Subject: Walking trainer for stroke patients

We run rehabilitation clinics and need a worn, powered exoskeleton that moves a stroke patient's hips, knees and ankles through a normal gait. Our therapists now do this by hand and tire within minutes. We would take 60 a year.

Patients are 150 to 190 cm tall and weigh up to 85 kg. Their hip breadths differ by up to 70 mm. They keep their own shoes on: up to 280 mm long, 95 mm wide at the ball and 85 mm at the heel. Walking speed is 2 km/h. Each of the six joints should give 45 N m steadily and 60 N m in bursts. Hips must move 90° forward and 15° back, knees from straight to 90°, and ankles 15° each way. The legs must also be free to spread 12°.

Patients have spasms, so the machine must yield a little and know how hard it is pushing. If power fails or someone presses stop, the knees must not fold. The machine need not balance. A therapist walks behind, holds on with up to 300 N on one hand, and sets and reads the training from there.

It must walk between our parallel bars, 700 mm apart, and weigh no more than 25 kg with its battery. One charge must last a 45-minute session at a mean 200 W. We have chargers for 36 V lithium packs (42 V, 3 A). Use is indoors, with daily wiping. IEC 60601-1 applies, and fingers must not be trapped.

Works cost should stay under €25,000 each, with at most €20,000 for tooling in all. Our manufacturer machines and assembles in house. Its regular suppliers cover sheet metal, castings, forgings, extrusions, plastic and rubber moulding, printing in plastic and metal, sewing, heat treatment, coatings and electronics.

Regards,
Head of Equipment

**Design reasoning**

**What the gait asks of a joint**

At 2 km/h I take a cycle of 1.92 s, a stride of 1.07 m. The knee's fastest quarter extends it 59° in 0.48 s. That is 123°/s on average, or about 193°/s at the peak of a smooth motion.

The hip swings the patient's leg (about 14 kg) and the machine's (about 10 kg). With their centre 0.4 m down, holding them at 24° takes 24 × 9.81 × 0.4 × sin 24° = 38 N m. Accelerating them is still to be worked out; until then the brief's 45 and 60 N m govern.

**Where six motors can go**

| Choice | Taken | Alternative at the brief's limits | Why it loses |
|---|---|---|---|
| Motor position | Along the limb, with bevel gears | Across the joint | 2 × (241 + 4 + 150) = 790 mm, over the 700 mm bars |
| Actuator | Rotary | Linear screw on a crank | Over 105° of hip travel the lever falls to cos 52.5° = 61% |
| Force sensing | Springs and two scales | Motor current | Gear friction hides up to 0.3 × 216 − 50.5 = 14 N m |
| Leg spreading | Free hinge | Two more drives | Their gearmotors alone add 1.8 kg |
| Covers | Printed nylon | Moulded | 12 leg covers and liners share €20,000: under €1,700 a mould |

In the thigh, the hip's gearmotor reaches 265 mm down and the knee's reaches 285 mm up. At the shortest setting of 370 mm they overlap by 180 mm. They lie side by side, each tilted 7°.

**One drive for all six joints**

A 36 V motor gives 0.3 N m, or 0.42 N m at peak, at 7200 rpm. It drives a 72:1 planetary gearhead and a 3:1 bevel pair.

- Rated: 0.3 × 216 × 0.78 = 50.5 N m
- Peak: 0.42 × 216 × 0.78 = 70.8 N m
- Speed: 7200 × 6 / 216 = 200°/s

One design makes 360 drives a year, and bought gearmotors avoid a special actuator. Both serve the cost aim.

Each pivot runs in two 6804 ball bearings, one on each side of the link. The pinion shaft has a needle bearing and a 6804 of its own.

**Yielding, and measuring the push**

Four die springs of 196 N/mm sit at a radius of 31.2 mm between gear wheel and output link. Their stiffness is 4 × 196 × 31.2² = 763 N m/rad, or 13.3 N m per degree. Solid posts take over at 6°, which is 80 N m and above the peak. Springs 10% soft would still reach 72 N m. One read head compares a scale on each side of the springs.

The calf lies about 100 mm inboard of the link. At the shortest shank the calf cuff is 146 mm below the knee, so peak torque puts 70.8 / 0.146 = 485 N on it. This twists the link with 49 N m. An 8 mm bush alone would see a couple of over 6 kN. Needle rollers on both faces, 74 mm apart across the link, see about 660 N a pair. I size them for 1100 N to cover uneven sharing.

**When power goes**

Each knee motor has a power-off brake: 0.4 × 216 = 86 N m, above the drive's peak. Hips and ankles have none, to save mass. Their boards short the motor windings, so they give way slowly, at an estimated 20°/s under 50 N m.

**Fitting 150 to 190 cm**

Thigh and shank telescope from 370 to 470 mm between axes. Spring plungers drop into notches 10 mm apart, which cannot slip as a clamp can. Hip width moves 40 mm a side in the same way, and hip depth 40 mm. With the standard foot, the ankle axis stands 116 mm above the insole. For patients under about 162 cm a 29 mm riser is unscrewed from each ankle.

**Carrying the loads into the body**

- **Calf cuff shell, 56 × 5 mm:** 485 N on a 70 mm lever is 34 N m, and 27 N m remains at the edge of its window. There 38 mm of width is left: 27,000 / 158 = about 170 MPa.
- **Spine plate:** both hips at peak bring 142 N m. Two ribs 19.5 mm deep overall give about 1100 mm³ at the waist: 130 MPa.
- **Handle, 16 mm bar:** as a simple beam, 300 × 182 / 4 over 402 mm³ gives 34 MPa.

**Pieces, materials and processes**

| Family | Material | Process and what it asks |
|---|---|---|
| Frames, spring carriers, spine plate | Aluminium 7075-T6 | Milled; inside corners suit the cutter |
| Output links | Titanium Ti-6Al-4V | Milled |
| Pinion blocks, pelvis beam, hip blocks | Aluminium 6061-T6 | Milled |
| Pelvis arms | Aluminium 6061-T6 | Flat bar, bent soft, then aged |
| Cuff shells, footplates | Aluminium 7075-T6 | Laser-cut; shells rolled |
| Shafts | 42CrMo4 | Turned, journals ground |
| Roller races | Tool steel O1 | Cut, hardened, ground |
| Covers, backpack, display housing | PA12 | Powder-printed; bosses and wells are free |
| Handles | Aluminium A356 | Investment cast, feet faced |
| Pads, straps, belt | Foam, fabric | Cut flat, no dies |

The output link needs no coat: titanium does not rust, and it turns on its bush and races. The springs' ends rub in its windows, so the endurance run must also show that it does not gall there.

**Bought parts, power and cables**

Gearmotors, bevel gears, bearings, springs, plungers, buckles, battery, touch display and the support harness with its rail are bought. The 36 V, 7 Ah pack holds 252 Wh. Its 60 A cover two legs at 30 A, and each joint has a 10 A fuse. One cable per leg leaves the backpack in a hanging loop that pays out as the hip flexes. Folds inside the legs pay out as the telescopes extend.

**Building and servicing it**

1. Bearings go into the plates, and races are bonded into their pockets.
2. Each drive is stacked, shimmed for gear mesh and end play, and closed with its cheek plate.
3. The telescopes join the drives of each leg, and covers, cuffs and foot go on.
4. The pelvis beam takes its arms, the display and the back plate, and the legs are hung on it by their hinge pins.
5. Backpack base, battery tray, main board and shell follow, then the battery, side straps and belt.

The battery comes out through its own door with two screws. Leads to the backpack shell have service loops, so it can be lifted 170 mm with them plugged in.

**Check against the brief**

| Target | Verdict |
|---|---|
| 45 / 60 N m | Torque met by calculation: 50.5 / 70.8 N m. Not shown for steady running: the motors' heating in closed covers without fans must be worked out |
| 2 km/h | To be tested; 200°/s against about 193°/s leaves little margin, and none once the pack sags below 36 × 193 / 200 = 34.7 V. A faster motor winding or a lower gear ratio must be worked out |
| Joint ranges | Met: hip −20 to 100°, knee 0 to 100°, ankle ±20° |
| Spread of 12° | Met: 15° |
| 150 to 190 cm | Leg lengths met within 5 mm, half the step between notches: 0.245 of stature is 368 to 466 mm, against 370 to 470 mm, with the riser removed for short patients; harness on short backs to be tested |
| 85 kg patients | To be tested |
| Hip breadth, 70 mm | Met: 80 mm |
| Shoes | Met: plate 312 × 110 mm, 96 mm inside the heel loop |
| Yields and measures | Met in principle; accuracy to be tested |
| Knees hold | Met by calculation in walking: one leg bent 14° needs (85 + 29) × 9.81 × 0.47 × sin 7° = 64 N m, against 86 N m. **Missed** in deeper bends, still to be tested: by the same sum one leg's brake slips beyond about 19°. Stronger brakes would overload the gears and links: at 90° even two legs need 114 × 9.81 × 0.47 × sin 45° / 2 = 186 N m a knee, 2.6 times the drive's peak. The instructions have the therapist set the support harness to take the patient's weight in such bends. This stays open: the clinics have yet to say whether they accept it and can hang the rail |
| 300 N on a handle | Bar met by calculation: 34 MPa, against about 80 MPa yield even as cast; its nylon mounting to be tested |
| Set and read from behind | Met: rear-facing display |
| 700 mm bars | Met: 597 mm at the widest hip setting, legs straight down |
| 25 kg | **Missed:** estimated 29.2 kg |
| 45 minutes at 200 W | Met by calculation: 252 / 200 = 1.26 h |
| 36 V chargers | Met: 42 V, 3 A socket |
| Fingers, IEC 60601-1 | Arms stop about 25.5 mm short of their slots' ends, where the standard asks for over 25 mm, so printed slots must be measured. A ring leaves 4.5 mm of the slot's height open, under the standard's 8 mm. Gaps at the spreading hinges and behind the knees are not worked out yet; the standard is to be tested |
| Daily wiping | To be tested; covers only overlap, so no jets. Cloth-faced pads and leather insoles soak up disinfectant and need a wipeable facing |
| €25,000 and €20,000 tooling | Not costed, the support harness and its rail included; quotes must be summed before release; served by the shared drive, bought gearmotors and printed covers |
| 60 a year | Processes chosen for it |

Three of the open points need more said:

- **Mass:** gearmotors, brakes and bevel pairs alone take 7.5 kg. I see no cheap way to shed 4.2 kg. Will the clinics accept about 29 kg, or pay for lighter frames and covers?
- **Output link:** I estimate 260 to 283 MPa locally at rated load. Aluminium 7075-T6 bears roughly 280 MPa for ten million cycles from zero to full load, which would leave no margin, so the link is milled from titanium Ti-6Al-4V, roughly twice as strong in fatigue, at about 0.4 kg more for all six. The first joint needs an endurance run.
- **Falls:** there is no tether point, so the therapist or a separate support harness must hold the patient. Patient and machine weigh 114 × 9.81 = 1118 N, far above one hand's 300 N, so a bought support harness on an overhead rail, rated for 200 kg, comes with the machine; its fit around the backpack is to be tested.

**Before a patient's weight goes on it**

The first joint must pass its endurance run, and the support harness must hang on its rail and fit around the backpack. The harness is a separate kit, which the model that follows leaves out. Lighter frames and covers, which the model also lacks, await the clinics' answer on the mass.

design.py (build123d, millimetres) builds the pieces and their assembly, and ends with product, the parts list, where each made piece names the folder of its shop programs. Its other words: bodies: what moves as one, the first standing still; joins: how the copies of a body hold; joints: a tree, each at 0 in the pose drawn; stops: copies that meet at the end of a range; couples: gears, screws, belts and cables; springs: their two ends; cables: drawn only; order: each copy with the way it comes from, and how far; show: about six seconds of the product at work; yearly: how many are made in a year; spec: the ratings, loads, sizes and flows of such a product; drives: what moves each axis; balances: it walks, flies, swims or balances; tolerances: datums, sizes and fits that matter, by piece. Part 1 of 5:

FILE: design.py
"""Lower limb rehabilitation exoskeleton with six series elastic joint drives."""

import math
from contextlib import contextmanager
from functools import cache

from build123d import *


# Leg pieces are drawn for the right leg: X forward, Y up the link, Z outward from the plane of the output links.

# ---- Skeleton and pose
THIGH, SHANK, ANKLE_HEIGHT = 400, 390, 135
THIGH_RANGE, SHANK_RANGE = (-30, 70), (-20, 80)  # 370 to 470 between the axes, 0.245 of statures from 1500 to 1900
LEG_Y = 201  # middle of the wearer to the plane of the output links
POSE = {"right": dict(hip=13.5, knee=1, ankle=1), "left": dict(hip=-10.5, knee=10, ankle=2)}
RANGE = dict(hip=(-20, 100), knee=(0, 100), ankle=(-20, 20), abduction=(-2, 15))
OVERRUN = dict(hip=(2, 2), knee=(0.5, 1), ankle=(2, 2))  # from the controller's limits to the buffers

# ---- Threads and fits
PITCH = {2.5: 0.45, 3: 0.5, 4: 0.7, 5: 0.8, 6: 1, 10: 1, 14: 1, 16: 1}
CLEAR = {2.5: 2.9, 3: 3.4, 4: 4.5, 5: 5.5, 6: 6.6}
TAPPER_PILOT, TAPPER_CLEAR = 2.3, 3.5  # for 2.9 tapping screws
LEAD_IN = 0.4
CUTTER_R = 3.5  # inside corners of milled walls
DOWEL_D, DOWEL_L, FRAME_DOWEL, BLOCK_DOWEL = 3, 8, 5, 6  # and the depths of their holes
DOWEL_SLIP = DOWEL_D + 0.02  # in the piece that is set onto the dowels
TORQUE_DOWEL, TORQUE_DEPTH = 4, 5  # the dowels that carry a joint's torque, and the depth of their holes
TORQUE_SLIP, TORQUE_SLOT = TORQUE_DOWEL + 0.02, TORQUE_DOWEL + 1
INSERT_D, WASHER_T = {3: 4, 4: 5}, 1
GROMMET_WALL, GROMMET_LIP, GROMMET_ROOM = 1.5, 1.6, (1.2, 0.2)
PRINT_PLAY = 0.4  # on the diameter of a sintered hole
PLATE_THREAD, CUFF_THREAD, BLOCK_THREAD, GEARHEAD_THREAD, DRIVER_THREAD = 6, 11, 9.5, 8, 5.5  # depths of blind threads
NOSE_THREAD, BRACKET_THREAD, SPINE_THREAD, COVER_THREAD, HANDLE_THREAD, EDGE_THREAD = 12, 9.5, 12.5, 7, 10, 8
COUNTERBORE, COUNTERSINK = {4: 8, 5: 9.5}, 2.24  # ISO 4762; ISO 10642, in thread diameters

# ---- Joint drive: origin on the joint's axis, Y toward the motor
TILT = 7  # the two gearmotors of a thigh pass each other at this angle
AXIS_Z = 28.5  # motor axis and apex of the bevel pair
MODULE, PINION_TEETH, WHEEL_TEETH, FACE_WIDTH, BACKLASH = 2, 15, 45, 14, 0.16
BEVEL_RATIO, GEARHEAD_RATIO = WHEEL_TEETH // PINION_TEETH, 72
MOTOR_NM, MOTOR_PEAK_NM, MOTOR_RPM, EFFICIENCY = 0.3, 0.42, 7200, 0.78
MOTOR_AMPS, MOTOR_PEAK_AMPS = 7, 10
WHEEL_BACK, WHEEL_WEB = 8.5, 15
JOURNAL_D, BEARING_D, BEARING_W, RING_D = 20, 32, 7, 23.5  # 6804
BEARING_SEAT = BEARING_D - 0.02  # N7
WHEEL_SEAT = JOURNAL_D + 0.06  # x6, in the wheel's H7 bore
LIP_D, SHAFT_BORE, END_PLAY = 27, 16, 0.1
PEEL_T = 0.5  # laminated shims, peeled to set the bevel pair's mesh and the shaft's end play
LINK_T, LINK_R, ARM_W, ARM_END = 8, 44, 38, 90
LINK_SWELL = (43, 3.6)  # radius and offset: the rim swells over the two windows beside the arm, and carries the link's tilt and twist round them
ARM_FILLET = 2  # at the arm's root; it passes inside the stop lugs
LINK_HOLES = [(x, y) for x in (-11, 11) for y in (70, 83)]
LINK_DOWELS = [(x, 76.5) for x in (-14.5, 14.5)]
BUSH_D = 22  # thin-walled, for a thick hub under the posts' slots
CARRIER_Z, CARRIER_WINDOW, CAGE_BACK, CAGE_RECESS = 4.4, 13.4, -10, 37
# A needle thrust bearing on each face of the link carries its tilting moment: four pairs of rollers in one cage, each pair between two hardened races
ROLLER_D, ROLLER_L, ROLLER_SPREAD, ROLLER_PLAY = 2, 7.8, 3, 0.05  # DIN 5402-3; degrees to each side of a race's middle
RACE_L, RACE_W, RACE_T, RACE_CORNER, RACE_ROOM, RACE_SUNK = 20, 10, 0.5, 1.7, 0.1, 0.5
NEEDLE_CAGE = dict(t=0.2, hub=14, spoke=4, pad=11, room=0.1, bore=20.3)
RACE_AT, RACE_R = (0, 90, 180, 270), 37
SPRING_AT, SPRING_R = (50, 130, 230, 310), 31.2
SPRING_D, SPRING_BORE, SPRING_FREE, SPRING_RATE = 16, 8, 25, 196  # JIS B 5012 extra heavy (brown) die springs, 16 x 25
STAGGER = (-1, 1, -1, 1)  # degrees from the link's windows to the carrier's: two springs press each way, by more than a spring's length may stray
SPRING_L = round(SPRING_FREE - (SPRING_R + SPRING_D / 2) * math.radians(STAGGER[1]), 1)
YIELD = 6  # degrees that the springs give before the posts meet the link: past the drive's peak, and short of the springs' long-life stroke
POST_D, POST_R, POST_HOLE, CARRIER_BORE = 8, 19, 5.3, JOURNAL_D + 0.04
LINK_WINDOW, WINDOW_CORNER = (21.2, 40.5), 1.6
SHUTTER_R, SHUTTER_T, SHUTTER_Z, SHUTTER_TAB = 53.4, 1, (-9, 0.5), (46, 1.5)  # it turns with the arm and shuts the covers' slot; its tab's reach and thickness
TAPE_T, TAPE_W, CAGE_TAPE_W = 1, 6, 3  # one scale on the link and one on the cage: their difference is the springs' deflection
TAPE_FROM, CAGE_TAPE_FROM = 90, 70  # degrees from the arm; the link's scale starts where its rim is round
HEAD_AT, HEAD_R, HEAD_PITCH = 53, 49, 13
BLOCK_FRONT, BLOCK_STEP, BLOCK_REAR = 52, 103, 115
BLOCK_HALF, BLOCK_WAIST, BLOCK_FLANGE = 24.5, (17, 71, 92, 7), 22  # the waist: half width, ends, corners
BLOCK_BOTTOM, BLOCK_HEAD, CHEEK_Z, CHEEK_TOP = 3, -1.5, 46, 50
BLOCK_STATIONS = (58, 97)
BLOCK_SCREWS = [(x, y) for x in (-19.5, 19.5) for y in BLOCK_STATIONS]
BLOCK_DOWELS, CHEEK_DOWELS = ([(x, y) for x in (-19.5, 19.5)] for y in (67, 65))
BLOCK_POCKET = (13, 56, 101, 11.5, 6.5)  # half width, ends, roof, corners
PINION_JOURNAL, NEEDLE_D, NEEDLE_W = 15, 28, 13  # NA4902
NEEDLE_SEAT, NEEDLE_AT, NEEDLE_LIP, BLOCK_RELIEF = NEEDLE_D - 0.04, BLOCK_FRONT + 1.5, 25, 29  # R7, since the ring has only its grip in the aluminium
PINION_HEX, PINION_TOE, PINION_SEAT, PINION_HUB, PINION_WASHER = 11, 31.5, 50.5, 18, 1.2
PILOT_L = 2.5
REAR_SEAT = BLOCK_REAR - PILOT_L - END_PLAY - BEARING_W  # the gearhead's pilot holds the rear bearing, which takes the teeth's thrust
SOCKET_END, GEARHEAD_SHAFT, GEARHEAD_TIP, GEARHEAD_KEY = 112, 12, 89, 4
GEARHEAD_D, GEARHEAD_PILOT, GEARHEAD_END = 42, 32, 177
GEARHEAD_HOLES = [(x, y) for x in (-17, 17) for y in (-17, 17)]
MOTOR_D, MOTOR_END, ENCODER_D, ENCODER_END = 40, 252, 32, 265
BRAKE_D, BRAKE_END, BRAKE_NM = 28, 285, 0.4  # on the knees' motors: without power it holds 86 N m at the joint
CHEEK_R, CHEEK_BOSS = 20, 40
CHEEK_SEAT = CHEEK_TOP - 1.5
PCB = 1.6
DRIVER_W, DRIVER_ENDS, DRIVER_Y, DRIVER_Z, THERMAL_T = 42, (-42, 57), 83, 22, 0.5
DRIVER_PLUGS = dict(supply=(-13.2, 44), motor=(2.5, 44), bus=(15.5, 53.6), brake=(16.4, 40.5), encoder=(13.5, -29), light=(-12, -37.4), head=(0, -37.4), sole=(12.6, -37.4))
LIGHT_HOLES = [(-6, 23), (6, 23)]
LIGHT_PLUG = (0, -27)

# ---- Frames and telescopes: inside the covers
FRAME_BACK, FRAME_WEB, FRAME_R, FRAME_NECK, PEDESTAL_HALF = -18, -9.5, 53, 48, 38
GUIDE_HALF, GUIDE_TOP, GUIDE_SCREW_X, GUIDE_PLAY = 36, -2, 32, 0.1
BAR_HALF, BAR_TOP, BAR_FLOOR, BAR_HEAD = 28, -6, -9, -12.5
LUG_R, LUG_L = 47, 12
BEARING_BOSS, DISC_FLOOR = 36, -11  # between the boss and the lugs the web is sunk for the spring cage
BUFFER_D, BUFFER_L, BUFFER_GIVE, BUFFER_AT = 3, 7, 0.5, 45.4  # a cord in each lug's face cushions the arm; then the metal beside it bears
BUFFER_HOLE = BUFFER_D - 0.1
SLIDE_BUFFER, REBATE = 8, (7, 2.6)  # length of the buffer at a telescope's long end; depth and corners of the stop screw's rebate
PLATE_T = 3
INDEX_PITCH, INDEX_W, INDEX_DEPTH = 10, 5.2, 6.5
PIN_D, PIN_IN, PIN_STROKE, PLUNGER_REACH, PLUNGER_Z = 5, 5, 5.5, 19, -8.5
STOP_Z = -13.5
HIP_GUIDE, HIP_PLUNGER, HIP_STOP = (62, 240), 180, 232
ANKLE_GUIDE, ANKLE_PLUNGER, ANKLE_STOP = (86, 277), 268, 252
KNEE_BODY, KNEE_BAR, SHANK_BAR = 126, 305, (61, 280)
CUFF_AT = dict(hip=72, knee=120, ankle=224)  # from the frame's own axis
PLATE_SCREWS = dict(hip=(112, 168, 222), ankle=(96, 165, 259))
DISC_SCREW_R, DISC_SCREWS, DISC_SPOKE = 33, (145, 215), 11
DISC_WINDOWS = (21, 43, 62, 4.5)  # inner and outer radius, degrees from the neck, corners
RIM_TOP, SHUTTER_WAY = -6, 55.5  # the rim between the lugs backs the shutter, which passes the neck inside this radius

# ---- Leg covers: half widths along the link, and levels (Z, how far the outline has drawn in)
WALL, SLEEVE_GAP = 2, 0.7
THIGH_SEAM, SHANK_SEAM = PLUNGER_Z, -14
UPPER_WIDTHS = [(0, 57.5, 1), (-60, 59.5, 1), (-140, 62, 1), (-230, 62, 1), (-330, 62, 1)]
LOWER_WIDTHS = [(0, 60, 1), (45, 60.5, 1), (100, 62, 1), (160, 62, 1), (220, 62, 1)]
SHANK_WIDTHS = [(0, 57.5, 1), (70, 56.5, 1.1), (170, 54.5, 1.45), (255, 54.5, 1.55), (335, 57.5, 1.5)]
OUTER_LEVELS = [(1, 0.1), (10.5, 0.4), (20, 1.1), (29, 2.4), (37.5, 4.9), (45, 8.8), (50.8, 14.1), (54.2, 20.4), (55.5, 27)]
INNER_LEVELS = [(-12.5, 0.1), (-16.5, 0.4), (-20.2, 1.3), (-23.3, 3.3), (-25.2, 6.3), (-25.9, 10)]
SHANK_INNER_LEVELS = [(-16.6, 0.1), (-19.2, 0.6), (-21.4, 1.9), (-22.8, 4.2), (-23.4, 7)]
UPPER_EDGE = [(-70, -250), (-35, -258), (0, -286), (35, -312), (70, -319)]
UPPER_INNER_END = 242
PANEL_TOP, PANEL_EDGE = 57, [(-38, -204), (-18, -215), (12, -243), (38, -256)]
KNEE_DISC_D = 70
STUD_D, STUD_L, STUDS = 8, 8, [(1, -303), (-1, -239)]  # on both edges of the upper cover, above its end: side, and place along it
THIGH_COLLAR, SHANK_COLLAR = (61, 17, 64, 13.5), (53.5, 17, 61, 10.5)  # under the knobs: place and radius of the foot, and of the top
SCOOP, SCOOP_Z = [(-62, 38, 0), (-51, 66, 3), (-62, 76, 0), (-70, 76, 0), (-70, 38, 0)], 8  # the hollow behind the knee
SHANK_EDGE = [(-64, 260), (-45, 282), (-25, 298), (0, 309), (30, 316), (64, 323)]
ARM_SLOT_Z = LINK_T / 2 + 1
FINGER_ROOM, THROAT_R, THROAT_T, THROAT_X = 26, 55, 1.5, 40  # IEC 60601-1: the arm stops over 25 short of the slot's ends, and under 8 is open above the shutter
COVER_SCREWS = dict(hip=[(-53, -45), (54.5, -67), (-56, -135), (56, -135)], knee=[(-53, 66), (52.5, 50), (-54, 147), (54, 147)],
                    ankle=[(s * x, y) for x, y in ((51, 48), (49.5, 150), (49, 254)) for s in (-1, 1)])
BULGE_X, BULGE_Y, BULGE_TOP = -76, (-106, -54), 18
TRUNK_X, TRUNK_Z = -67, 2
SHANK_CABLE_Y, FOOT_CABLE_Y = 215, 70
TRUNK_BORE, KNEE_BORE, FOOT_BORE = 7, 5, 3  # of the cables' grommets
BRANCH_D = 4.5  # one joint's cable: two cores of 1 mm2 and three of 0.14 in FEP; the trunk has six and three
LOBE_AT, LOBE_R, LOBE_SIDE, LENS_W, LENS_T, LENS_Z = 31, 14, 50, 10, 3, 54.5

# ---- Cuffs: Z points into the cuff
CUFF_Z, CUFF_REAR, CUFF_CORNER, CUFF_FLAT = -29, 80, 42, 38
CUFFS = dict(hip=(100, 154, 70), knee=(80, 148, 70), ankle=(66, 135, 56))  # reach to the front, depth, radius of the far corners
CUFF_NAMES = dict(hip="Upper thigh", knee="Lower thigh", ankle="Calf")
CUFF_H, CUFF_T, STRAP_W, STRAP_T = 88, 5, 45, 2
SHELL_W, SHELL_T, SHELL_FRONT, SHELL_WING, SPACER_D = 56, 5, 40, 84, 8  # for the drive's peak torque, 485 N on the calf
SHELL_WINDOW = [(-24, -19), (18, -9), (18, 9), (-24, 19)]  # widest where the shell is bent least
CLASP, BELT_CLASP, CLASP_BAR = (54, 8), (74, 8), 3  # length and height of the side release buckles; from each end to its bar
LAP_GAP, SEWN_LAP = 0.4, 25  # webbing that is folded back lies on itself, and a fixed end is sewn down over this length
LADDER_AT, STRAP_TAIL, LADDER = 36, 84, (20, 7.5)  # degrees round the front of the cuff to the ladder lock and to the tail's end; the lock's length and height
KEEPER, KEEPER_AT = (12, 1.5, 3.5), 12  # a loop of tape holds each strap on its band: width, thickness, room under it; degrees round the far rear corner
BOX_W, BOX_H, BOX_T, BOX_AT = 120, 56, 28, 57
BOX_RISE = 16
WING_SCREWS, BOX_CABLE = (55, 76), 40

# ---- Foot: X outward, Y forward, Z up from the underside of the plate
FOOT_Z, FOOT_T, TREAD_T, HEEL_T, UNDERLAY_T, INSOLE_T = -100, 8, 2, 5, 2, 2
HEEL_HALF, BALL_HALF = 48, 55
SOLE = [(HEEL_HALF, -100, 42), (HEEL_HALF, 20, 150), (BALL_HALF, 60, 100), (BALL_HALF, 150, 90), (40, 212, 42)]  # corners of one side, with their radii
HEEL_END, TOE_PAD, TAB_ROOT = 10, (95, 168), 68
# Windows leave a deep rail from the bracket to the ball, and solid seats under both sensors
FOOT_WINDOWS = [[(-37, -72), (-14, -72), (-14, -48), (12, -26), (-37, -26)], [(-32, -78), (-19, -92), (19, -92), (32, -78)], [(-42, -20), (12, -20), (12, 16), (-42, 16)],
                [(-42, 22), (14, 22), (14, 40), (-4, 70), (-48, 70)], [(-44, 76), (-6, 76), (-6, 122), (-44, 122)], [(6, 76), (24, 46), (36, 46), (36, 122), (6, 122)]]
TOE_WINDOWS = [[(49, 128), (14, 128), (14, 153), (46, 153)], [(45, 159), (3, 159), (3, 205), (22, 202), (38, 187)]]  # on both sides
BRACKET_HALF, BRACKET_T, BRACKET_TOP, BRACKET_TOE, BRACKET_FOOT, BRACKET_HEAD = 28, 12, 63, -22, 14, 12
BRACKET_HOLES = [(x, z) for x in (-23.5, 23.5) for z in (-16, 8)]
RISER_H, RISER_WALL = 29, 5  # for wearers under 162 cm the riser is taken out, and the plate is screwed to the bracket itself
BRACKET_SLOT, BRACKET_SLOT_W, BRACKET_EYES, BRACKET_EYE = (-110, -101), 12, [(-16, -100), (16, -100)], 5
FLAP_X, FLAP_Y, FLAP_R, FLAP_LEAN = 43, (48, 136), 10, 98
FLAP = [(136, 0, 0), (134, 24, 14), (78, 44, 30), (62, 66, 10), (30, 62, 10), (34, 30, 20), (48, 18, 10), (48, 0, 0)]
LOOP_AT, LOOP_TILT, LOOP_R, LOOP_L, LOOP_T, LOOP_H = (-44, 14), 40, 40, 54, 6, 13  # the bow is as wide inside as the plate's heel
LOOP_FOOT, LOOP_SCREWS, LOOP_HEAD = (8, 28, 28), (-51, -37), 5.5  # thickness, length and height of each foot; its screws, and where they bear
FOOT_STRAP_W, INSTEP_AT, INSTEP_H, ANKLE_STRAP_Z, ANKLE_STRAP_TILT, ANKLE_STRAP_H = 38, 98, 90, 20, 35, 110
FOOT_STRAP_T, FOOT_STRAP_R, FOOT_STRAP_LEAN, FOOT_TAIL_DROP = 1.5, 36, 8, 74  # and how far below the buckle the tails end
STRAP_BAR, FOOT_BUCKLE = (-4.5, 7.5), (30, 7)  # each strap is folded round a bar, which reaches so far below and above its screw; the buckle's length and height
SENSOR_AT, SENSOR_D, SENSOR_PUCK, SOLE_SOCKET = (-62, 138), 20, (10, 0.5), (66, -10)

# ---- Pelvis: heights above the hip axis
ARM_Z, ARM_H, ARM_T, ARM_R = 119, 40, 12, 42
ARM_X, ARM_OUT, ARM_ROOT, ARM_TIP = -114, -11, 3, 40
WIDTH_RANGE, DEPTH_RANGE = (0, 40), (-20, 20)
SLIDE_PLAY, LINER_T, LINER_AT = 0.2, 0.5, 13  # PTFE tapes line the beam's guide
WIDTH_PLUNGER, WIDTH_STOP, DEPTH_PLUNGER = 90, 22, (-12, -10)
ARM_HOLE, ARM_HOLE_DEPTH = 140, 2.5  # in the arm's back, beside the end of the beam
BEAM_HALF, BEAM_H, BEAM_BACK, BEAM_END_Z, BEAM_SLOT = 132, 56, 102, -3, (117, 128, 5)
BEAM_COVER_HALF, BEAM_COVER_SEAM, POD_NECK = 115, -30, 60
BEAM_SCREWS = [(s * x, ARM_Z + y) for s in (-1, 1) for x in (38, 82, 124) for y in (-24.4, 24.4)]
SPINE_SCREWS = [(x, ARM_Z + y) for x in (-43, 43) for y in (-17, 17)]
HIP_HALF, HIP_H, HIP_FACE, EAR_X, EAR_Z = 43, 53, 0, 30, 24
HIP_SCREWS = [(x, ARM_Z + y) for x in (-37, 37) for y in (-23.3, 23.3)]
HIP_COVER_SCREWS = [(-34, -8), (30, -8)]
PIVOT_Y, PIVOT_Z, PIVOT_D, PIVOT_BUSH = 107, 13, 10, 12
TAIL_END, TAIL_ROOT, BRIDGE_Y, BRIDGE_Z = 141, 122, 124, 19  # the knuckle's tail swings between the hip block's face and a bridge across its ears
TAIL_WINDOW, TAIL_PAD, TAIL_PAD_Y = (21, 119, 5.5), (30, 14, 3), 133  # its window: half width, bottom, corners; the pads that it meets
KNUCKLE_T, KNUCKLE_END = 12, 64.5
HIP_COVER = dict(x=(-52, 64), y=(88, 160), z=(-20, 27))
BELT_H, BELT_T, BELT_SIDE, BELT_FRONT, BELT_GAP, BELT_SCREW = 64, 5, 176, 92, 24, 75
BELT_CORNER, BELT_STRAP_ENDS = 78, (36, 30)  # degrees round the belt's front corner to a strap's sewn end and to its tail's
BELT_PAD, STANDOFF_D = (100, 28, 5), 7.1  # half width, half height and thickness of the pad over the belt's screws

# ---- Backpack: X to the wearer's right, Y up from the hip axis, Z rearward from the seam
PACK_X, PACK_WALL, PACK_TAPER = -128, 2.4, 7
PACK_LEVELS = [(0, 169.5, 153, 522, 52), (18, 169.3, 153.2, 521.4, 52), (35, 168.4, 154, 519, 51), (51, 166.2, 156, 513.5, 49), (65, 162.2, 159, 505, 47),
               (77, 156.8, 163, 493, 44), (87, 150, 168, 478, 40), (95, 142.2, 174, 459, 36), (102, 133.2, 182, 434, 32),
               (107, 123.7, 191, 405, 28), (110.5, 114, 201, 375, 24), (112.8, 104, 211, 346, 20), (114, 94, 222, 318, 16)]  # Z, half width, bottom, top, corner
BASE_LEVELS = [(0, 169.5, 153, 522, 52), (-7, 169, 153.5, 521.5, 51.5), (-12, 166.5, 156, 519, 49), (-14.9, 162.5, 160, 515, 45), (-16, 157.5, 165, 510, 40)]
PACK_SCREWS = [(s * x, y) for s in (-1, 1) for x, y in ((159.5, 215), (156, 385), (100, 513))]
EAR_AT, EAR_HALF, EAR_END = (340, 447), 8, 157  # the spine plate's ears carry the shell and its handles
SHELL_SCREWS = [(x, y) for x in (-150, 150) for y in EAR_AT]
BASE_RIBS = (250, 428)
BASE_SCREWS = [(x, y) for x in (-49, 49) for y in BASE_RIBS]
SPINE_Z, SPINE_T, SPINE_HALF, SPINE_WAIST, SPINE_WINDOW = 11, 5, 57, 42, 24
RIB_X, RIB_Z, RIB_FOOT, RIB_HEAD, LOW_RIB_Z, CROSS_RIB = (28, 35), -3.5, 103, 400, 2, (6, 138)  # its ribs carry both hips' peak torque into the trunk
PANEL_HALF, DOOR_Y = 114, (192, 305)
DOOR_SCREWS = [(-105, 250), (105, 250)]  # abreast of the battery's middle
BATTERY, BATTERY_Y = (190, 70, 66), 252  # with its tray
BATTERY_PLUG, BATTERY_PLUG_AT, BATTERY_SOCKET, BATTERY_GRIP = (16, 8, 20), (30, 262), 7, 0.04  # XT60, a push fit behind the door
TRAY_SCREWS = [(x, y) for x in (-48, 48) for y in (205, 299)]
MAIN_W, MAIN_ENDS, MAIN_Y, MAIN_STANDOFF = 170, (-64, 50), 378, 8
MAIN_HOLES = [(x, y) for x in (-80, 0, 80) for y in (-45, 45)]
MAIN_PLUGS = dict(left=(-58, -49.5), left_bus=(-36, -55), charge=(-34, -43), battery=(0, -31), display=(23, 0), right_bus=(36, -55), right=(58, -49.5),
                  left_port=(-79, 10), right_port=(79, 10), lamp=(-24, 44), stop=(18, 44), button=(79, -8))
FUSE_AT, LEG_PLUG_PEG = (17.4, -14), (10.87, -3.18)
HANDLE_FEET, HANDLE_SPLAY = ((147.5, 288, 84), (143.5, 470, 77)), 33
HANDLE_D, HANDLE_OUT, HANDLE_KNEE = 16, (45, 43), 31
STOP_AT, STOP_TILT = (497, 73), 45
LAMP_AT, LAMP_TILT = (440, 100), 17
SIDE_Z, LOUVRE_Y, PORT_Y, BUTTON_Y, SOCKET_X = 27, 409, 287, 232, 124
HARNESS_W, HARNESS_T, HARNESS_FRONT, BUCKLE_Y = 60, 3, 34, 244
HARNESS_SPLAY = [(0, 58), (60, 58), (150, 116), (260, 152), (400, 161), (700, 161)]  # along the strap, out from the middle
HARNESS_SCREWS = [(x, 485) for x in (-74, -42, 42, 74)]
SIDE_STRAP_Y, SIDE_STRAP_W, SIDE_STRAP_SAG = 243, 32, 48
PAD_T = 10
SCREEN, SCREEN_AT, SCREEN_TILT = (168, 97, 6), (-163, 38), 17
POD_HALF, POD_Y, POD_SEAM, POD_BACK = 106, (-72, 55), -11, -40
POD_SCREWS = [(x, y) for x in (-96, 96) for y in (-60, 44)]
POD_MOUNT = [(x, y) for x in (-45, 45) for y in (8, 34)]

ADD, CUT, KEEP = Mode.ADD, Mode.SUBTRACT, Mode.INTERSECT


# ---- Features that many pieces share; each works on the piece that is being built
def sin(angle):
    return math.sin(math.radians(angle))


def cos(angle):
    return math.cos(math.radians(angle))


def turned(point, angle):
    """A point turned about the origin."""
    return point[0] * cos(angle) - point[1] * sin(angle), point[0] * sin(angle) + point[1] * cos(angle)


def ring_of(radius, angles):
    """Points at a radius, at angles from +Y."""
    return [turned((0, radius), a) for a in angles]


def spin(profile, at=Plane.XY):
    """A solid of revolution about the plane's Z, from (radius, z) corners."""
    return at * Solid.revolve(Face(Wire.make_polygon([(r, 0, z) for r, z in profile])), 360, Axis.Z)


def posts(points, d, z0, z1, mode=ADD, at=Plane.XY):
    add([at * Pos(*p, min(z0, z1)) * Solid.make_cylinder(d / 2, abs(z1 - z0)) for p in points], mode=mode)


def bores(points, d, z0, z1, at=Plane.XY):
    posts(points, d, z0, z1, CUT, at)


def prism(face, z0, z1, mode=ADD, at=Plane.XY):
    add([at * Pos(0, 0, z0) * Solid.extrude(f, (0, 0, z1 - z0)) for f in face.faces()], mode=mode)


def slab(x0, x1, y0, y1, z0, z1, r=0, mode=ADD, at=Plane.XY):
    prism(pane(x0, x1, y0, y1, r), z0, z1, mode, at)


def drilled(points, d, z, depth, at=Plane.XY, point=118):
    """Blind holes from the face at z; a negative depth goes down."""
    tip = math.copysign(d / 2 / math.tan(math.radians(point / 2)), depth)
    add([at * Pos(*p, z) * spin([(0, 0), (d / 2, 0), (d / 2, depth), (0, depth + tip)]) for p in points], mode=CUT)


def tapped(points, d, z, depth, at=Plane.XY):
    """Blind threads: the core hole goes two pitches further."""
    drilled(points, round(d - PITCH[d], 2), z, depth + math.copysign(2 * PITCH[d], depth), at)
    bores(points, d, z, z + depth, at)


def sunk(points, d, z, way, at=Plane.XY):
    """90 degree countersinks in the face at z."""
    r = COUNTERSINK * d / 2
    add([at * Pos(*p, z) * spin([(0, 0), (r, 0), (0, way * r)]) for p in points], mode=CUT)


def seat(d, z, depth, point=(0, 0), at=Plane.XY):
    """A bore with a lead-in at its mouth."""
    edge = math.copysign(LEAD_IN, depth)
    add(at * Pos(*point, z) * spin([(0, 0), (d / 2 + LEAD_IN, 0), (d / 2, edge), (d / 2, depth), (0, depth)]), mode=CUT)


def tube(outer, inner, z0, z1, mode=ADD):
    add(spin([(inner / 2, z0), (outer / 2, z0), (outer / 2, z1), (inner / 2, z1)]), mode=mode)


def route(corners, closed=False):
    """Lines and tangent arcs past (x, y, radius) corners."""
    points, edges, arcs = [Vector(c[0], c[1]) for c in corners], [], []
    for k, (p, c) in enumerate(zip(points, corners)):
        r = c[2] if len(c) > 2 and (closed or 0 < k < len(points) - 1) else 0
        if not r:
            arcs.append((p, None, p))
            continue
        back, on = (points[k - 1] - p).normalized(), (points[(k + 1) % len(points)] - p).normalized()
        half = math.acos(back.dot(on)) / 2
        arcs.append((p + back * (r / math.tan(half)), p + (back + on).normalized() * (r / math.sin(half) - r), p + on * (r / math.tan(half))))
    for k, (start, middle, end) in enumerate(arcs):
        if middle is not None:
            edges.append(Edge.make_three_point_arc(start, middle, end))
        if (closed or k < len(arcs) - 1) and (end - arcs[(k + 1) % len(arcs)][0]).length > 1e-6:
            edges.append(Edge.make_line(end, arcs[(k + 1) % len(arcs)][0]))
    return edges


def wound(*rolls):
    """The corners of a route that lies taut on (x, y, radius) rolls; it turns left where the radius is positive, and its ends have none."""
    ways = [math.atan2(b[1] - a[1], b[0] - a[0]) - math.asin((b[2] - a[2]) / math.dist(a[:2], b[:2])) for a, b in zip(rolls, rolls[1:])]
    corners = []
    for (x, y, r), way, onward in zip(rolls[1:], ways, ways[1:]):
        turn = (onward - way) % math.copysign(math.tau, r)
        steps = math.ceil(abs(turn) / 2)
        reach = r / math.cos(turn / steps / 2)
        corners += [(x + reach * math.sin(a), y - reach * math.cos(a), abs(r)) for a in (way + turn * (k + 0.5) / steps for k in range(steps))]
    return [rolls[0][:2], *corners, rolls[-1][:2]]


def end_on(roll, angle, way):
    """The end of a route, just off a roll at an angle from +Y; way is 1 if it lies anticlockwise of there."""
    x, y = turned((-3 * way, abs(roll[2])), angle)
    return roll[0] + x, roll[1] + y, 0


def upward(face):
    return face if face.normal_at().Z > 0 else -face


def outline(corners, r=0):
    """A flat face inside corners that are rounded by their own radius, or by r."""
    return upward(Face(Wire(route([c if len(c) > 2 else (*c, r) for c in corners], closed=True))))


def both_sides(corners):
    """The corners of the +X side, and their mirror images."""
    return [*corners, *[(-c[0], *c[1:]) for c in reversed(corners) if c[0]]]


def pane(x0, x1, y0, y1, r=0):
    return outline([(x0, y0), (x1, y0), (x1, y1), (x0, y1)], r)


def disc(r, at=(0, 0)):
    return Pos(*at) * Face(Wire.make_circle(r))


def hexagon(flats):
    return outline(ring_of(flats / 2 / cos(30), range(30, 390, 60)))


def united(*faces):
    return Sketch(faces[0].faces()) + list(faces[1:])


def blended(sketch, r=CUTTER_R):
    """The sketch with its inside corners rounded, as a cutter leaves them."""
    done = []
    for face in sketch.faces():
        inside = [v for v in face.vertices() if sum(face.is_inside(Vector(v) + Vector(*p)) for p in ring_of(0.05, range(7, 360, 20))) > 10]
        done.append(face.fillet_2d(r, inside) if inside else face)
    return Sketch(done)


def left(piece):
    return mirror(piece, Plane.YZ)


# ---- Bands: sheet that is rolled along a route in its XZ plane, with its width along Y
def band(corners, thickness, width):
    """A band of one width."""
    line = Wire(route(corners))
    start, way = line.position_at(0), line.tangent_at(0)
    section = Plane(start, x_dir=(0, 0, 1), z_dir=way) * Face.make_rect(width, thickness)
    return Plane.XZ * Solid.sweep(section, line, is_frenet=False)


def eased(table, s):
    """A smooth curve through the (s, value) rows of a table."""
    rates = [(b[1] - a[1]) / (b[0] - a[0]) for a, b in zip(table, table[1:])]
    slopes = [0, *(2 * p * q / (p + q) if p * q > 0 else 0 for p, q in zip(rates, rates[1:])), 0]
    k = max(i for i in range(len(rates)) if i == 0 or table[i][0] <= s)
    h = table[k + 1][0] - table[k][0]
    t = min((s - table[k][0]) / h, 1)
    return (1 + 2 * t) * (1 - t) ** 2 * table[k][1] + t * (1 - t) ** 2 * h * slopes[k] + t * t * (3 - 2 * t) * table[k + 1][1] + t * t * (t - 1) * h * slopes[k + 1]


def shaped_band(corners, thickness, edges, step=12):
    """A band whose two edges lie at edges(s), s along it."""
    lengths, s = [], 0
    for edge in route(corners):
        count, sections = max(round(edge.length / step), 4), []
        for k in range(count + 1):
            p, way = edge.position_at(k / count), edge.tangent_at(k / count)
            across = Vector(-way.Y, 0, way.X) * (thickness / 2)
            low, high = (Vector(p.X, y, p.Y) for y in edges(s + edge.length * k / count))
            sections.append(Wire.make_polygon([low - across, high - across, high + across, low + across]))
        lengths.append(Solid.make_loft(sections))
        s += edge.length
    return lengths[0].fuse(*lengths[1:], glue=True)


# ---- Standard parts
CAP_HEAD = {3: (5.5, 3), 4: (7, 4), 5: (8.5, 5), 6: (10, 6)}
BUTTON_HEAD = {2.5: (4.7, 1.4), 3: (5.7, 1.65), 4: (7.6, 2.2), 5: (9.5, 2.75)}
HEX_KEY = {2.5: 1.5, 3: 2, 4: 2.5, 5: 3, 6: 4}


@cache
def make_screw(kind, d, length):
    r, tip = d / 2, [(0, -length), (0.38 * d, -length), (d / 2, 0.12 * d - length)]
    with BuildPart() as p:
        if kind == "cap":
            w, h = CAP_HEAD[d]
            add(spin([*tip, (r, 0), (w / 2, 0), (w / 2, 0.9 * h), (0.45 * w, h), (0, h)]))
        elif kind == "button":
            w, h = BUTTON_HEAD[d]
            add(spin([*tip, (r, 0), (w / 2, 0), (w / 2, 0.15 * h), (0.44 * w, 0.45 * h), (0.25 * w, h), (0, h)]))
        elif kind == "countersunk":
            h = 0
            add(spin([*tip, (r, -0.62 * d), (1.12 * d, 0), (0, 0)]))
        else:
            add(spin([(0, -length), (0.3, -length), (r, 2.3 - length), (r, 0), (2.75, 0), (2.75, 1.4), (1.8, 2.4), (0, 2.4)]))
            return p.part
        with BuildSketch(Plane.XY.offset(h)):
            RegularPolygon(HEX_KEY[d] / 2, 6, major_radius=False)
        extrude(amount=-0.4 * d, mode=CUT)
    return p.part


@cache
def make_ring(outer, inner, height):
    """Washers, bushes, spacers and the rings of bearings."""
    with BuildPart() as p:
        tube(outer, inner, 0, height)
    return p.part


@cache
def make_dowel(d):
    with BuildPart() as p:
        posts([(0, 0)], d, 0, DOWEL_L)
        chamfer(p.edges().filter_by(GeomType.CIRCLE), 0.3)
    return p.part


@cache
def make_plunger_body():
    with BuildPart() as p:
        with BuildSketch():
            RegularPolygon(6.5, 6, major_radius=False)
        extrude(amount=5)
        posts([(0, 0)], 10, 1 - PLUNGER_REACH, 10)
        bores([(0, 0)], PIN_D + 0.06, -PLUNGER_REACH, 10)
    return p.part


@cache
def make_plunger_knob():
    with BuildPart() as p:
        tip = -PLUNGER_REACH - PIN_IN
        add(spin([(0, tip), (PIN_D / 2 - 0.5, tip), (PIN_D / 2, tip + 0.5), (PIN_D / 2, 10), (7.5, 10), (7.5, 17), (11, 20), (11, 30), (0, 30)]))
        fillet(p.edges().filter_by(GeomType.CIRCLE).sort_by(Axis.Z)[-1], 4)
    return p.part


# ---- Gearmotor and bevel pair: Z is the distance from the joint's axis, +Y points at the wheel
CONE = MODULE * math.hypot(PINION_TEETH, WHEEL_TEETH) / 2
TOE = 1 - FACE_WIDTH / CONE
NOSE_FLATS, NOSE_D, NOSE_FILLET = PINION_HEX + 0.02, 12.4, 0.5  # the pinion is pressed onto a hexagon, whose corners are turned
POSTS, WHEEL_DOWELS = ring_of(POST_R, SPRING_AT), ring_of(POST_R, (90, 270))


def cone_point(teeth, height, share=1.0):
    """Radius and distance from the apex of a point that lies so high above the pitch cone at the heel."""
    angle = math.asin(MODULE * teeth / 2 / CONE)
    return share * (CONE * math.sin(angle) + height * math.cos(angle)), share * (CONE * math.cos(angle) - height * math.sin(angle))


def tooth_gap(teeth, addendum, dedendum):
    """The gap about +Y between two involute teeth that taper to the apex at the origin."""
    angle = math.asin(MODULE * teeth / 2 / CONE)
    pitch, ray = CONE * math.tan(angle), Vector(0, math.sin(angle), math.cos(angle))
    base = pitch * cos(20)
    involute = lambda r: math.tan(a := math.acos(min(base / r, 1))) - a
    flank = []
    for height in (-dedendum, -dedendum / 2, 0, addendum / 2, addendum + 0.4):
        half = ((math.pi * MODULE / 4 + BACKLASH / 4) / pitch + involute(pitch + height) - involute(pitch)) / math.cos(angle)
        r, z = cone_point(teeth, height)
        point = Vector(r * math.sin(half), r * math.cos(half), z)
        flank.append(point * (CONE / point.dot(ray)))
    ends = []
    for share in (1.06, TOE - 0.08):
        one, other = ([Vector(s * q.X, q.Y, q.Z) * share for q in flank] for s in (1, -1))
        ends.append(Wire([Edge.make_spline(one), Edge.make_line(one[-1], other[-1]), Edge.make_spline(other[::-1]), Edge.make_line(other[0], one[0])]))
    return Solid.make_loft(ends, ruled=True)


@cache
def make_bevel_pinion():
    tip, root = 2.1, 2.1
    heel = cone_point(PINION_TEETH, -root - 0.6)
    with BuildPart() as p:
        add(spin([(0, PINION_TOE), (cone_point(PINION_TEETH, tip, TOE)[0] + 0.1, PINION_TOE), cone_point(PINION_TEETH, tip), heel,
                  (PINION_HUB / 2, heel[1]), (PINION_HUB / 2, PINION_SEAT), (0, PINION_SEAT)]))
        gap = tooth_gap(PINION_TEETH, tip, root)
        add([gap.rotate(Axis.Z, (k + 0.5) * 360 / PINION_TEETH) for k in range(PINION_TEETH)], mode=CUT)
        prism(hexagon(PINION_HEX), PINION_TOE, PINION_SEAT, CUT)
        chamfer(p.faces().sort_by(Axis.Z)[-1].inner_wires()[0].edges(), NOSE_FILLET)
    return p.part


@cache
def make_bevel_wheel():
    """Drawn about the joint's axis, with a gap at +Y."""
    tip, root = 1.7, 2.5
    rim = [(r, AXIS_Z - z) for r, z in (cone_point(WHEEL_TEETH, -root - 1), cone_point(WHEEL_TEETH, tip), cone_point(WHEEL_TEETH, tip, TOE), cone_point(WHEEL_TEETH, -root - 1, TOE))]
    with BuildPart() as p:
        add(spin([(JOURNAL_D / 2, WHEEL_BACK), (rim[0][0] - 2, WHEEL_BACK), *rim, (rim[-1][0] - 1, WHEEL_WEB), (JOURNAL_D / 2, WHEEL_WEB)]))
        gap = Pos(0, 0, AXIS_Z) * Rot(0, 180, 0) * tooth_gap(WHEEL_TEETH, tip, root)
        add([gap.rotate(Axis.Z, k * 360 / WHEEL_TEETH) for k in range(WHEEL_TEETH)], mode=CUT)
        bores(POSTS, POST_HOLE, WHEEL_BACK, WHEEL_WEB)
        with BuildSketch(Plane.XY.offset(WHEEL_BACK)), Locations(*WHEEL_DOWELS):  # the shaft centres; the dowels stand in radial slots
            SlotOverall(TORQUE_SLOT, TORQUE_SLIP)
        extrude(amount=TORQUE_DEPTH, mode=CUT)
    return p.part


@cache
def make_gearhead_case():
    half = GEARHEAD_D / 2
    with BuildPart() as p:
        slab(-half, half, -half, half, BLOCK_REAR, BLOCK_REAR + 5, 4)
        posts([(0, 0)], GEARHEAD_D - 0.2, BLOCK_REAR, GEARHEAD_END)
        tube(GEARHEAD_PILOT - 0.02, LIP_D, BLOCK_REAR - PILOT_L, BLOCK_REAR)
        bores([(0, 0)], GEARHEAD_SHAFT + 0.06, SOCKET_END, GEARHEAD_END)
        bores([(0, 0)], 36, BLOCK_REAR + 20, GEARHEAD_END - 3)
        bores(GEARHEAD_HOLES, CLEAR[3], BLOCK_REAR, BLOCK_REAR + 5)
    return p.part


@cache
def make_gearhead_output():
    with BuildPart() as p:
        posts([(0, 0)], GEARHEAD_SHAFT - 0.01, GEARHEAD_TIP, BLOCK_REAR + 21)
        posts([(0, 0)], 35, BLOCK_REAR + 20.1, GEARHEAD_END - 3.1)
        bores([(0, 0)], 10, GEARHEAD_END - 14, GEARHEAD_END)
        slab(-GEARHEAD_KEY / 2, GEARHEAD_KEY / 2, GEARHEAD_TIP + 1.5, GEARHEAD_TIP + 21.5, 0, 7.5, GEARHEAD_KEY / 2, at=Plane.YZ)
    return p.part


@cache
def make_motor_stator():
    with BuildPart() as p:
        posts([(0, 0)], MOTOR_D, GEARHEAD_END, MOTOR_END)
        slab(-8, 8, 0, MOTOR_D / 2 + 7, GEARHEAD_END + 1, GEARHEAD_END + 13, 2)  # outlet of the leads
        bores([(0, 0)], 6.06, GEARHEAD_END, MOTOR_END)
        bores([(0, 0)], 24, GEARHEAD_END + 6, MOTOR_END - 6)
    return p.part


@cache
def make_motor_rotor():
    with BuildPart() as p:
        posts([(0, 0)], 6, GEARHEAD_END - 12, ENCODER_END - 3)
        posts([(0, 0)], 9, GEARHEAD_END - 13, GEARHEAD_END - 4)  # sun pinion
        posts([(0, 0)], 23, GEARHEAD_END + 6.1, MOTOR_END - 6.1)
    return p.part


@cache
def make_motor_encoder():
    with BuildPart() as p:
        posts([(0, 0)], ENCODER_D, MOTOR_END, ENCODER_END)
        fillet(p.edges().sort_by(Axis.Z)[-1], 2)
        bores([(0, 0)], 7, MOTOR_END, ENCODER_END - 2)
    return p.part


@cache
def make_motor_brake():
    with BuildPart() as p:
        posts([(0, 0)], BRAKE_D, ENCODER_END, BRAKE_END)
        fillet(p.edges().sort_by(Axis.Z)[-1], 2)
    return p.part


PINION_NOSE, PINION_COLLAR, SOCKET_FLOOR = PINION_TOE + 0.5, REAR_SEAT - PEEL_T, GEARHEAD_TIP - 0.5
SHAFT_JOURNAL, NEEDLE_JOURNAL = JOURNAL_D + 0.01, PINION_JOURNAL + 0.01  # k5
PINION_STEPS = [(NOSE_D, PINION_SEAT), (NEEDLE_JOURNAL, NEEDLE_AT + NEEDLE_W), (PINION_HUB, 85), (JOURNAL_D, 102), (RING_D, PINION_COLLAR)]  # diameter, up to
PINION_HOLLOW = (11.5, 72)  # diameter, down to
KEYWAY_TOP, KEYWAY_RELIEF = 7.8, (16.2, 2)  # DIN 6885 A 4 x 4 x 20, inside a closed wall; diameter and width of the groove that the broach runs out in


@cache
def make_pinion_shaft():
    c, r, (relief, width) = LEAD_IN, SHAFT_JOURNAL / 2, KEYWAY_RELIEF
    profile, low = [(0, PINION_NOSE)], PINION_NOSE
    for d, high in PINION_STEPS:
        profile += [(d / 2 - c, low), (d / 2, low + c), (d / 2, high)]
        low = high
    with BuildPart() as p:
        add(spin([*profile, (r, PINION_COLLAR), (r, SOCKET_END - c), (r - c, SOCKET_END), (0, SOCKET_END)]))
        prism(disc(NOSE_D) - hexagon(NOSE_FLATS), PINION_NOSE, PINION_SEAT, CUT)
        seat(GEARHEAD_SHAFT, SOCKET_END, SOCKET_FLOOR - SOCKET_END)
        bores([(0, 0)], *PINION_HOLLOW, SOCKET_FLOOR)
        tapped([(0, 0)], 5, PINION_NOSE, NOSE_THREAD)
        bores([(0, 0)], relief, SOCKET_FLOOR, SOCKET_FLOOR + width)
        slab(0, KEYWAY_TOP, -GEARHEAD_KEY / 2, GEARHEAD_KEY / 2, SOCKET_FLOOR + width, SOCKET_END, mode=CUT)
    return p.part


# ---- The sprung wheel and the output link, whose arm points along +Y
SHAFT_ENDS, CAGE_HUB = (FRAME_WEB - BEARING_W, CHEEK_SEAT - 0.5), FRAME_WEB + PEEL_T
SHAFT_SHOULDER = CHEEK_SEAT - BEARING_W - END_PLAY - PEEL_T
SHAFT_WAIST, WAIST_CORNER = (WHEEL_WEB + 3.5, SHAFT_SHOULDER - 3), 1.5  # between its two shoulders the shaft is as thin as its journals


@cache
def make_joint_shaft():
    (z0, z1), r, bore, c = SHAFT_ENDS, SHAFT_JOURNAL / 2, SHAFT_BORE / 2, LEAD_IN
    with BuildPart() as p:
        add(spin([(bore, z0), (r - c, z0), (r, z0 + c), (r, WHEEL_BACK), (WHEEL_SEAT / 2, WHEEL_BACK), (WHEEL_SEAT / 2, WHEEL_WEB),
                  (RING_D / 2, WHEEL_WEB), (RING_D / 2, SHAFT_SHOULDER), (r, SHAFT_SHOULDER), (r, z1 - c), (r - c, z1), (bore, z1)]))
        add(Solid.revolve(Plane.XZ * pane(JOURNAL_D / 2, RING_D, *SHAFT_WAIST, WAIST_CORNER), 360, Axis.Z), mode=CUT)
    return p.part


HANGING_HOLES = [(x, -y) for x, y in LINK_HOLES]  # of a link whose arm points down

def spring_angles(share):
    """Of the link's windows (0), the springs (0.5) or the carrier's windows (1)."""
    return [a + share * stagger for a, stagger in zip(SPRING_AT, STAGGER)]


def at_springs(face, share=0):
    return Sketch([face.rotate(Axis.Z, a) for a in spring_angles(share)])


def carrier_windows():
    """Narrower than the springs, which they cage; the reliefs keep the seats square."""
    x, y, r = SPRING_FREE / 2, CARRIER_WINDOW / 2, WINDOW_CORNER
    reliefs = [pane(s * x, s * (x - 2 * r), SPRING_R - y - r, SPRING_R + y + r, r) for s in (-1, 1)]
    return at_springs(united(pane(-x, x, SPRING_R - y, SPRING_R + y), *reliefs).face(), 1)


LINK_FLOOR = LINK_T / 2 - RACE_SUNK - RACE_T  # of the races' pockets; sunk, so that the needle cage meets its rollers near their middle
RACE_FLOOR = LINK_FLOOR + 2 * RACE_T + ROLLER_D + ROLLER_PLAY  # of those in the spring cage and its cover
ROLLER_AT = [a + s * ROLLER_SPREAD for a in RACE_AT for s in (-1, 1)]
NEEDLE_CAGE_Z = (LINK_T / 2 + CARRIER_Z) / 2


def race_outline(room=0.0):
    return pane(-RACE_L / 2 - room, RACE_L / 2 + room, -RACE_W / 2 - room, RACE_W / 2 + room, RACE_CORNER + room)


def race_pockets(z0, z1):
    prism(Sketch([(Pos(0, RACE_R) * race_outline(RACE_ROOM)).rotate(Axis.Z, a) for a in RACE_AT]), z0, z1, CUT)


@cache
def make_race():
    with BuildPart() as p:
        prism(race_outline(), 0, RACE_T)
    return p.part


@cache
def make_needle_roller():
    """It lies along Y."""
    with BuildPart() as p:
        posts([(0, 0)], ROLLER_D, -ROLLER_L / 2, ROLLER_L / 2, at=Plane.XZ)
        chamfer(p.edges().filter_by(GeomType.CIRCLE), 0.15)
    return p.part


@cache
def make_needle_cage():
    """A cross of shim stock on the joint's shaft; it keeps the rollers radial, and turns half as far as the link."""
    t, hub, spoke, pad, room, bore = NEEDLE_CAGE.values()
    arm = united(pane(-spoke / 2, spoke / 2, 0, RACE_R), Pos(0, RACE_R) * pane(-pad / 2, pad / 2, -pad / 2, pad / 2, 2))
    window = Pos(0, RACE_R) * Face.make_rect(ROLLER_D + 2 * room, ROLLER_L + 2 * room)
    with BuildPart() as p:
        prism(blended(united(disc(hub), *[arm.rotate(Axis.Z, a) for a in RACE_AT]), 1), -t / 2, t / 2)
        prism(Sketch([window.rotate(Axis.Z, a) for a in ROLLER_AT]), -t, t, CUT)
        bores([(0, 0)], bore, -t, t)
    return p.part


@cache
def make_spring_cage():
    with BuildPart() as p:
        posts([(0, 0)], 2 * LINK_R, CAGE_BACK, -CARRIER_Z)
        bores([(0, 0)], CAGE_RECESS, CAGE_BACK, CAGE_HUB)
        posts(POSTS, POST_D, -CARRIER_Z, CARRIER_Z)
        prism(carrier_windows(), CAGE_BACK, -CARRIER_Z, CUT)
        race_pockets(-RACE_FLOOR, -CARRIER_Z)
        seat(CARRIER_BORE, -CARRIER_Z, CAGE_HUB + CARRIER_Z)
        bores(POSTS, 5, CAGE_BACK, CARRIER_Z)
    return p.part


@cache
def make_spring_cover():
    with BuildPart() as p:
        posts([(0, 0)], 2 * LINK_R, CARRIER_Z, WHEEL_BACK)
        prism(carrier_windows(), CARRIER_Z, WHEEL_BACK, CUT)
        race_pockets(CARRIER_Z, RACE_FLOOR)
        seat(CARRIER_BORE, WHEEL_BACK, CARRIER_Z - WHEEL_BACK)
        bores(POSTS, POST_HOLE, CARRIER_Z, WHEEL_BACK)
        bores(WHEEL_DOWELS, TORQUE_DOWEL, CARRIER_Z, WHEEL_BACK)
    return p.part


@cache
def make_output_link():
    t, x, (inner, outer), r = LINK_T / 2, SPRING_FREE / 2, LINK_WINDOW, WINDOW_CORNER
    stop, floor = POST_D / 2 + POST_R * sin(YIELD), POST_R * cos(YIELD) - POST_D / 2 - 0.3
    window = outline(both_sides([(stop, floor, POST_D / 2), (stop, inner, 0), (x, inner, 2), (x, outer, r)]))
    swells = [disc(LINK_SWELL[0], q) & pane(-LINK_R, LINK_R, 0, ARM_END) for q in ring_of(LINK_SWELL[1], (SPRING_AT[0], SPRING_AT[-1]))]
    with BuildPart() as p:
        prism(blended(united(disc(LINK_R), *swells, pane(-ARM_W / 2, ARM_W / 2, 0, ARM_END, 4)), ARM_FILLET), -t, t)
        prism(at_springs(window), -t, t, CUT)
        race_pockets(LINK_FLOOR, t)
        race_pockets(-t, -LINK_FLOOR)
        seat(BUSH_D, t, -LINK_T)
        bores(LINK_HOLES, 5, -t, t)
        drilled(LINK_DOWELS, TORQUE_DOWEL, t, -TORQUE_DEPTH)
    return p.part


@cache
def make_shutter():
    """The arm lies in its notch, on its tab."""
    half, (reach, t), outer = ARM_W / 2, SHUTTER_TAB, SHUTTER_R + SHUTTER_T
    with BuildPart() as p:
        tube(2 * outer, 2 * SHUTTER_R, *SHUTTER_Z)
        prism((disc(outer) - disc(reach)) & pane(1 - half, half - 1, 0, ARM_END), -LINK_T / 2 - t, -LINK_T / 2)
        slab(-half - PRINT_PLAY / 2, half + PRINT_PLAY / 2, 0, ARM_END, -LINK_T / 2, LINK_T / 2, mode=CUT)
    return p.part


@cache
def make_scale_tape(width, start):
    with BuildPart() as p:
        tube(2 * (LINK_R + TAPE_T), 2 * LINK_R, -width / 2, width / 2)
        prism(outline([(0, 0), *ring_of(80, (-start, 0, start))]), -TAPE_W, TAPE_W, CUT)
    return p.part


HEAD_HOLES = [(s * HEAD_PITCH / 2, HEAD_R) for s in (-1, 1)]


@cache
def make_read_head():
    with BuildPart() as p:
        slab(-9.5, 9.5, HEAD_R - 3.4, HEAD_R + 3.4, FRAME_WEB, FRAME_WEB + 5, 2.5)
        slab(-3.4, 3.4, HEAD_R - 3.4, HEAD_R + 3.4, FRAME_WEB, 3, 0.5)
        bores(HEAD_HOLES, 3.2, FRAME_WEB, 3)
    return p.part


@cache
def make_buffer():
    with BuildPart() as p:
        posts([(0, 0)], BUFFER_D, -BUFFER_L, 0)
    return p.part


@cache
def make_slide_buffer():
    """It fills the end of the stop screw's rebate; its origin is its middle."""
    half = REBATE[0] / 2 - 0.1
    with BuildPart() as p:
        slab(-half, half, -SLIDE_BUFFER / 2, SLIDE_BUFFER / 2, -half, half, REBATE[1])
    return p.part


# ---- The housing of one drive
ALONG_MOTOR = Plane((0, 0, AXIS_Z), x_dir=(1, 0, 0), z_dir=(0, 1, 0))
DRIVER_SCREWS = [(y, DRIVER_Z) for y in BLOCK_STATIONS]
DRIVER_HOLES = [(0, y - DRIVER_Y) for y in BLOCK_STATIONS]


@cache
def make_pinion_block():
    w, (waist, start, end, r), (half, y0, y1, roof, corner) = BLOCK_HALF, BLOCK_WAIST, BLOCK_POCKET
    plan = both_sides([(w, BLOCK_FRONT, 2), (w, BLOCK_STEP, 0), (BLOCK_FLANGE, BLOCK_REAR, 0)])
    with BuildPart() as p:
        prism(outline(plan), BLOCK_BOTTOM, CHEEK_TOP)
        for s in (-1, 1):
            slab(s * waist, s * 2 * w, start, end, BLOCK_BOTTOM, CHEEK_TOP, r, CUT)
        slab(-30, 30, BLOCK_FRONT, BLOCK_STEP, CHEEK_Z, CHEEK_TOP, mode=CUT)
        seat(GEARHEAD_PILOT, BLOCK_REAR, REAR_SEAT - BLOCK_REAR, at=ALONG_MOTOR)
        bores([(0, 0)], BLOCK_RELIEF, NEEDLE_AT + NEEDLE_W, REAR_SEAT, ALONG_MOTOR)
        bores([(0, 0)], NEEDLE_SEAT, NEEDLE_AT, REAR_SEAT, ALONG_MOTOR)
        bores([(0, 0)], NEEDLE_LIP, BLOCK_FRONT, NEEDLE_AT, ALONG_MOTOR)
        slab(-half, half, y0, y1, BLOCK_BOTTOM, roof, corner, CUT)
        tapped(GEARHEAD_HOLES, 3, BLOCK_REAR, -GEARHEAD_THREAD, ALONG_MOTOR)
        for z, way, dowels, size in ((BLOCK_BOTTOM, 1, BLOCK_DOWELS, DOWEL_SLIP), (CHEEK_Z, -1, CHEEK_DOWELS, DOWEL_D)):
            tapped(BLOCK_SCREWS, 4, z, BLOCK_THREAD * way)
            drilled(dowels, size, z, BLOCK_DOWEL * way)
        for s in (-1, 1):
            tapped(DRIVER_SCREWS, 3, s * w, -s * DRIVER_THREAD, Plane.YZ)
    return p.part
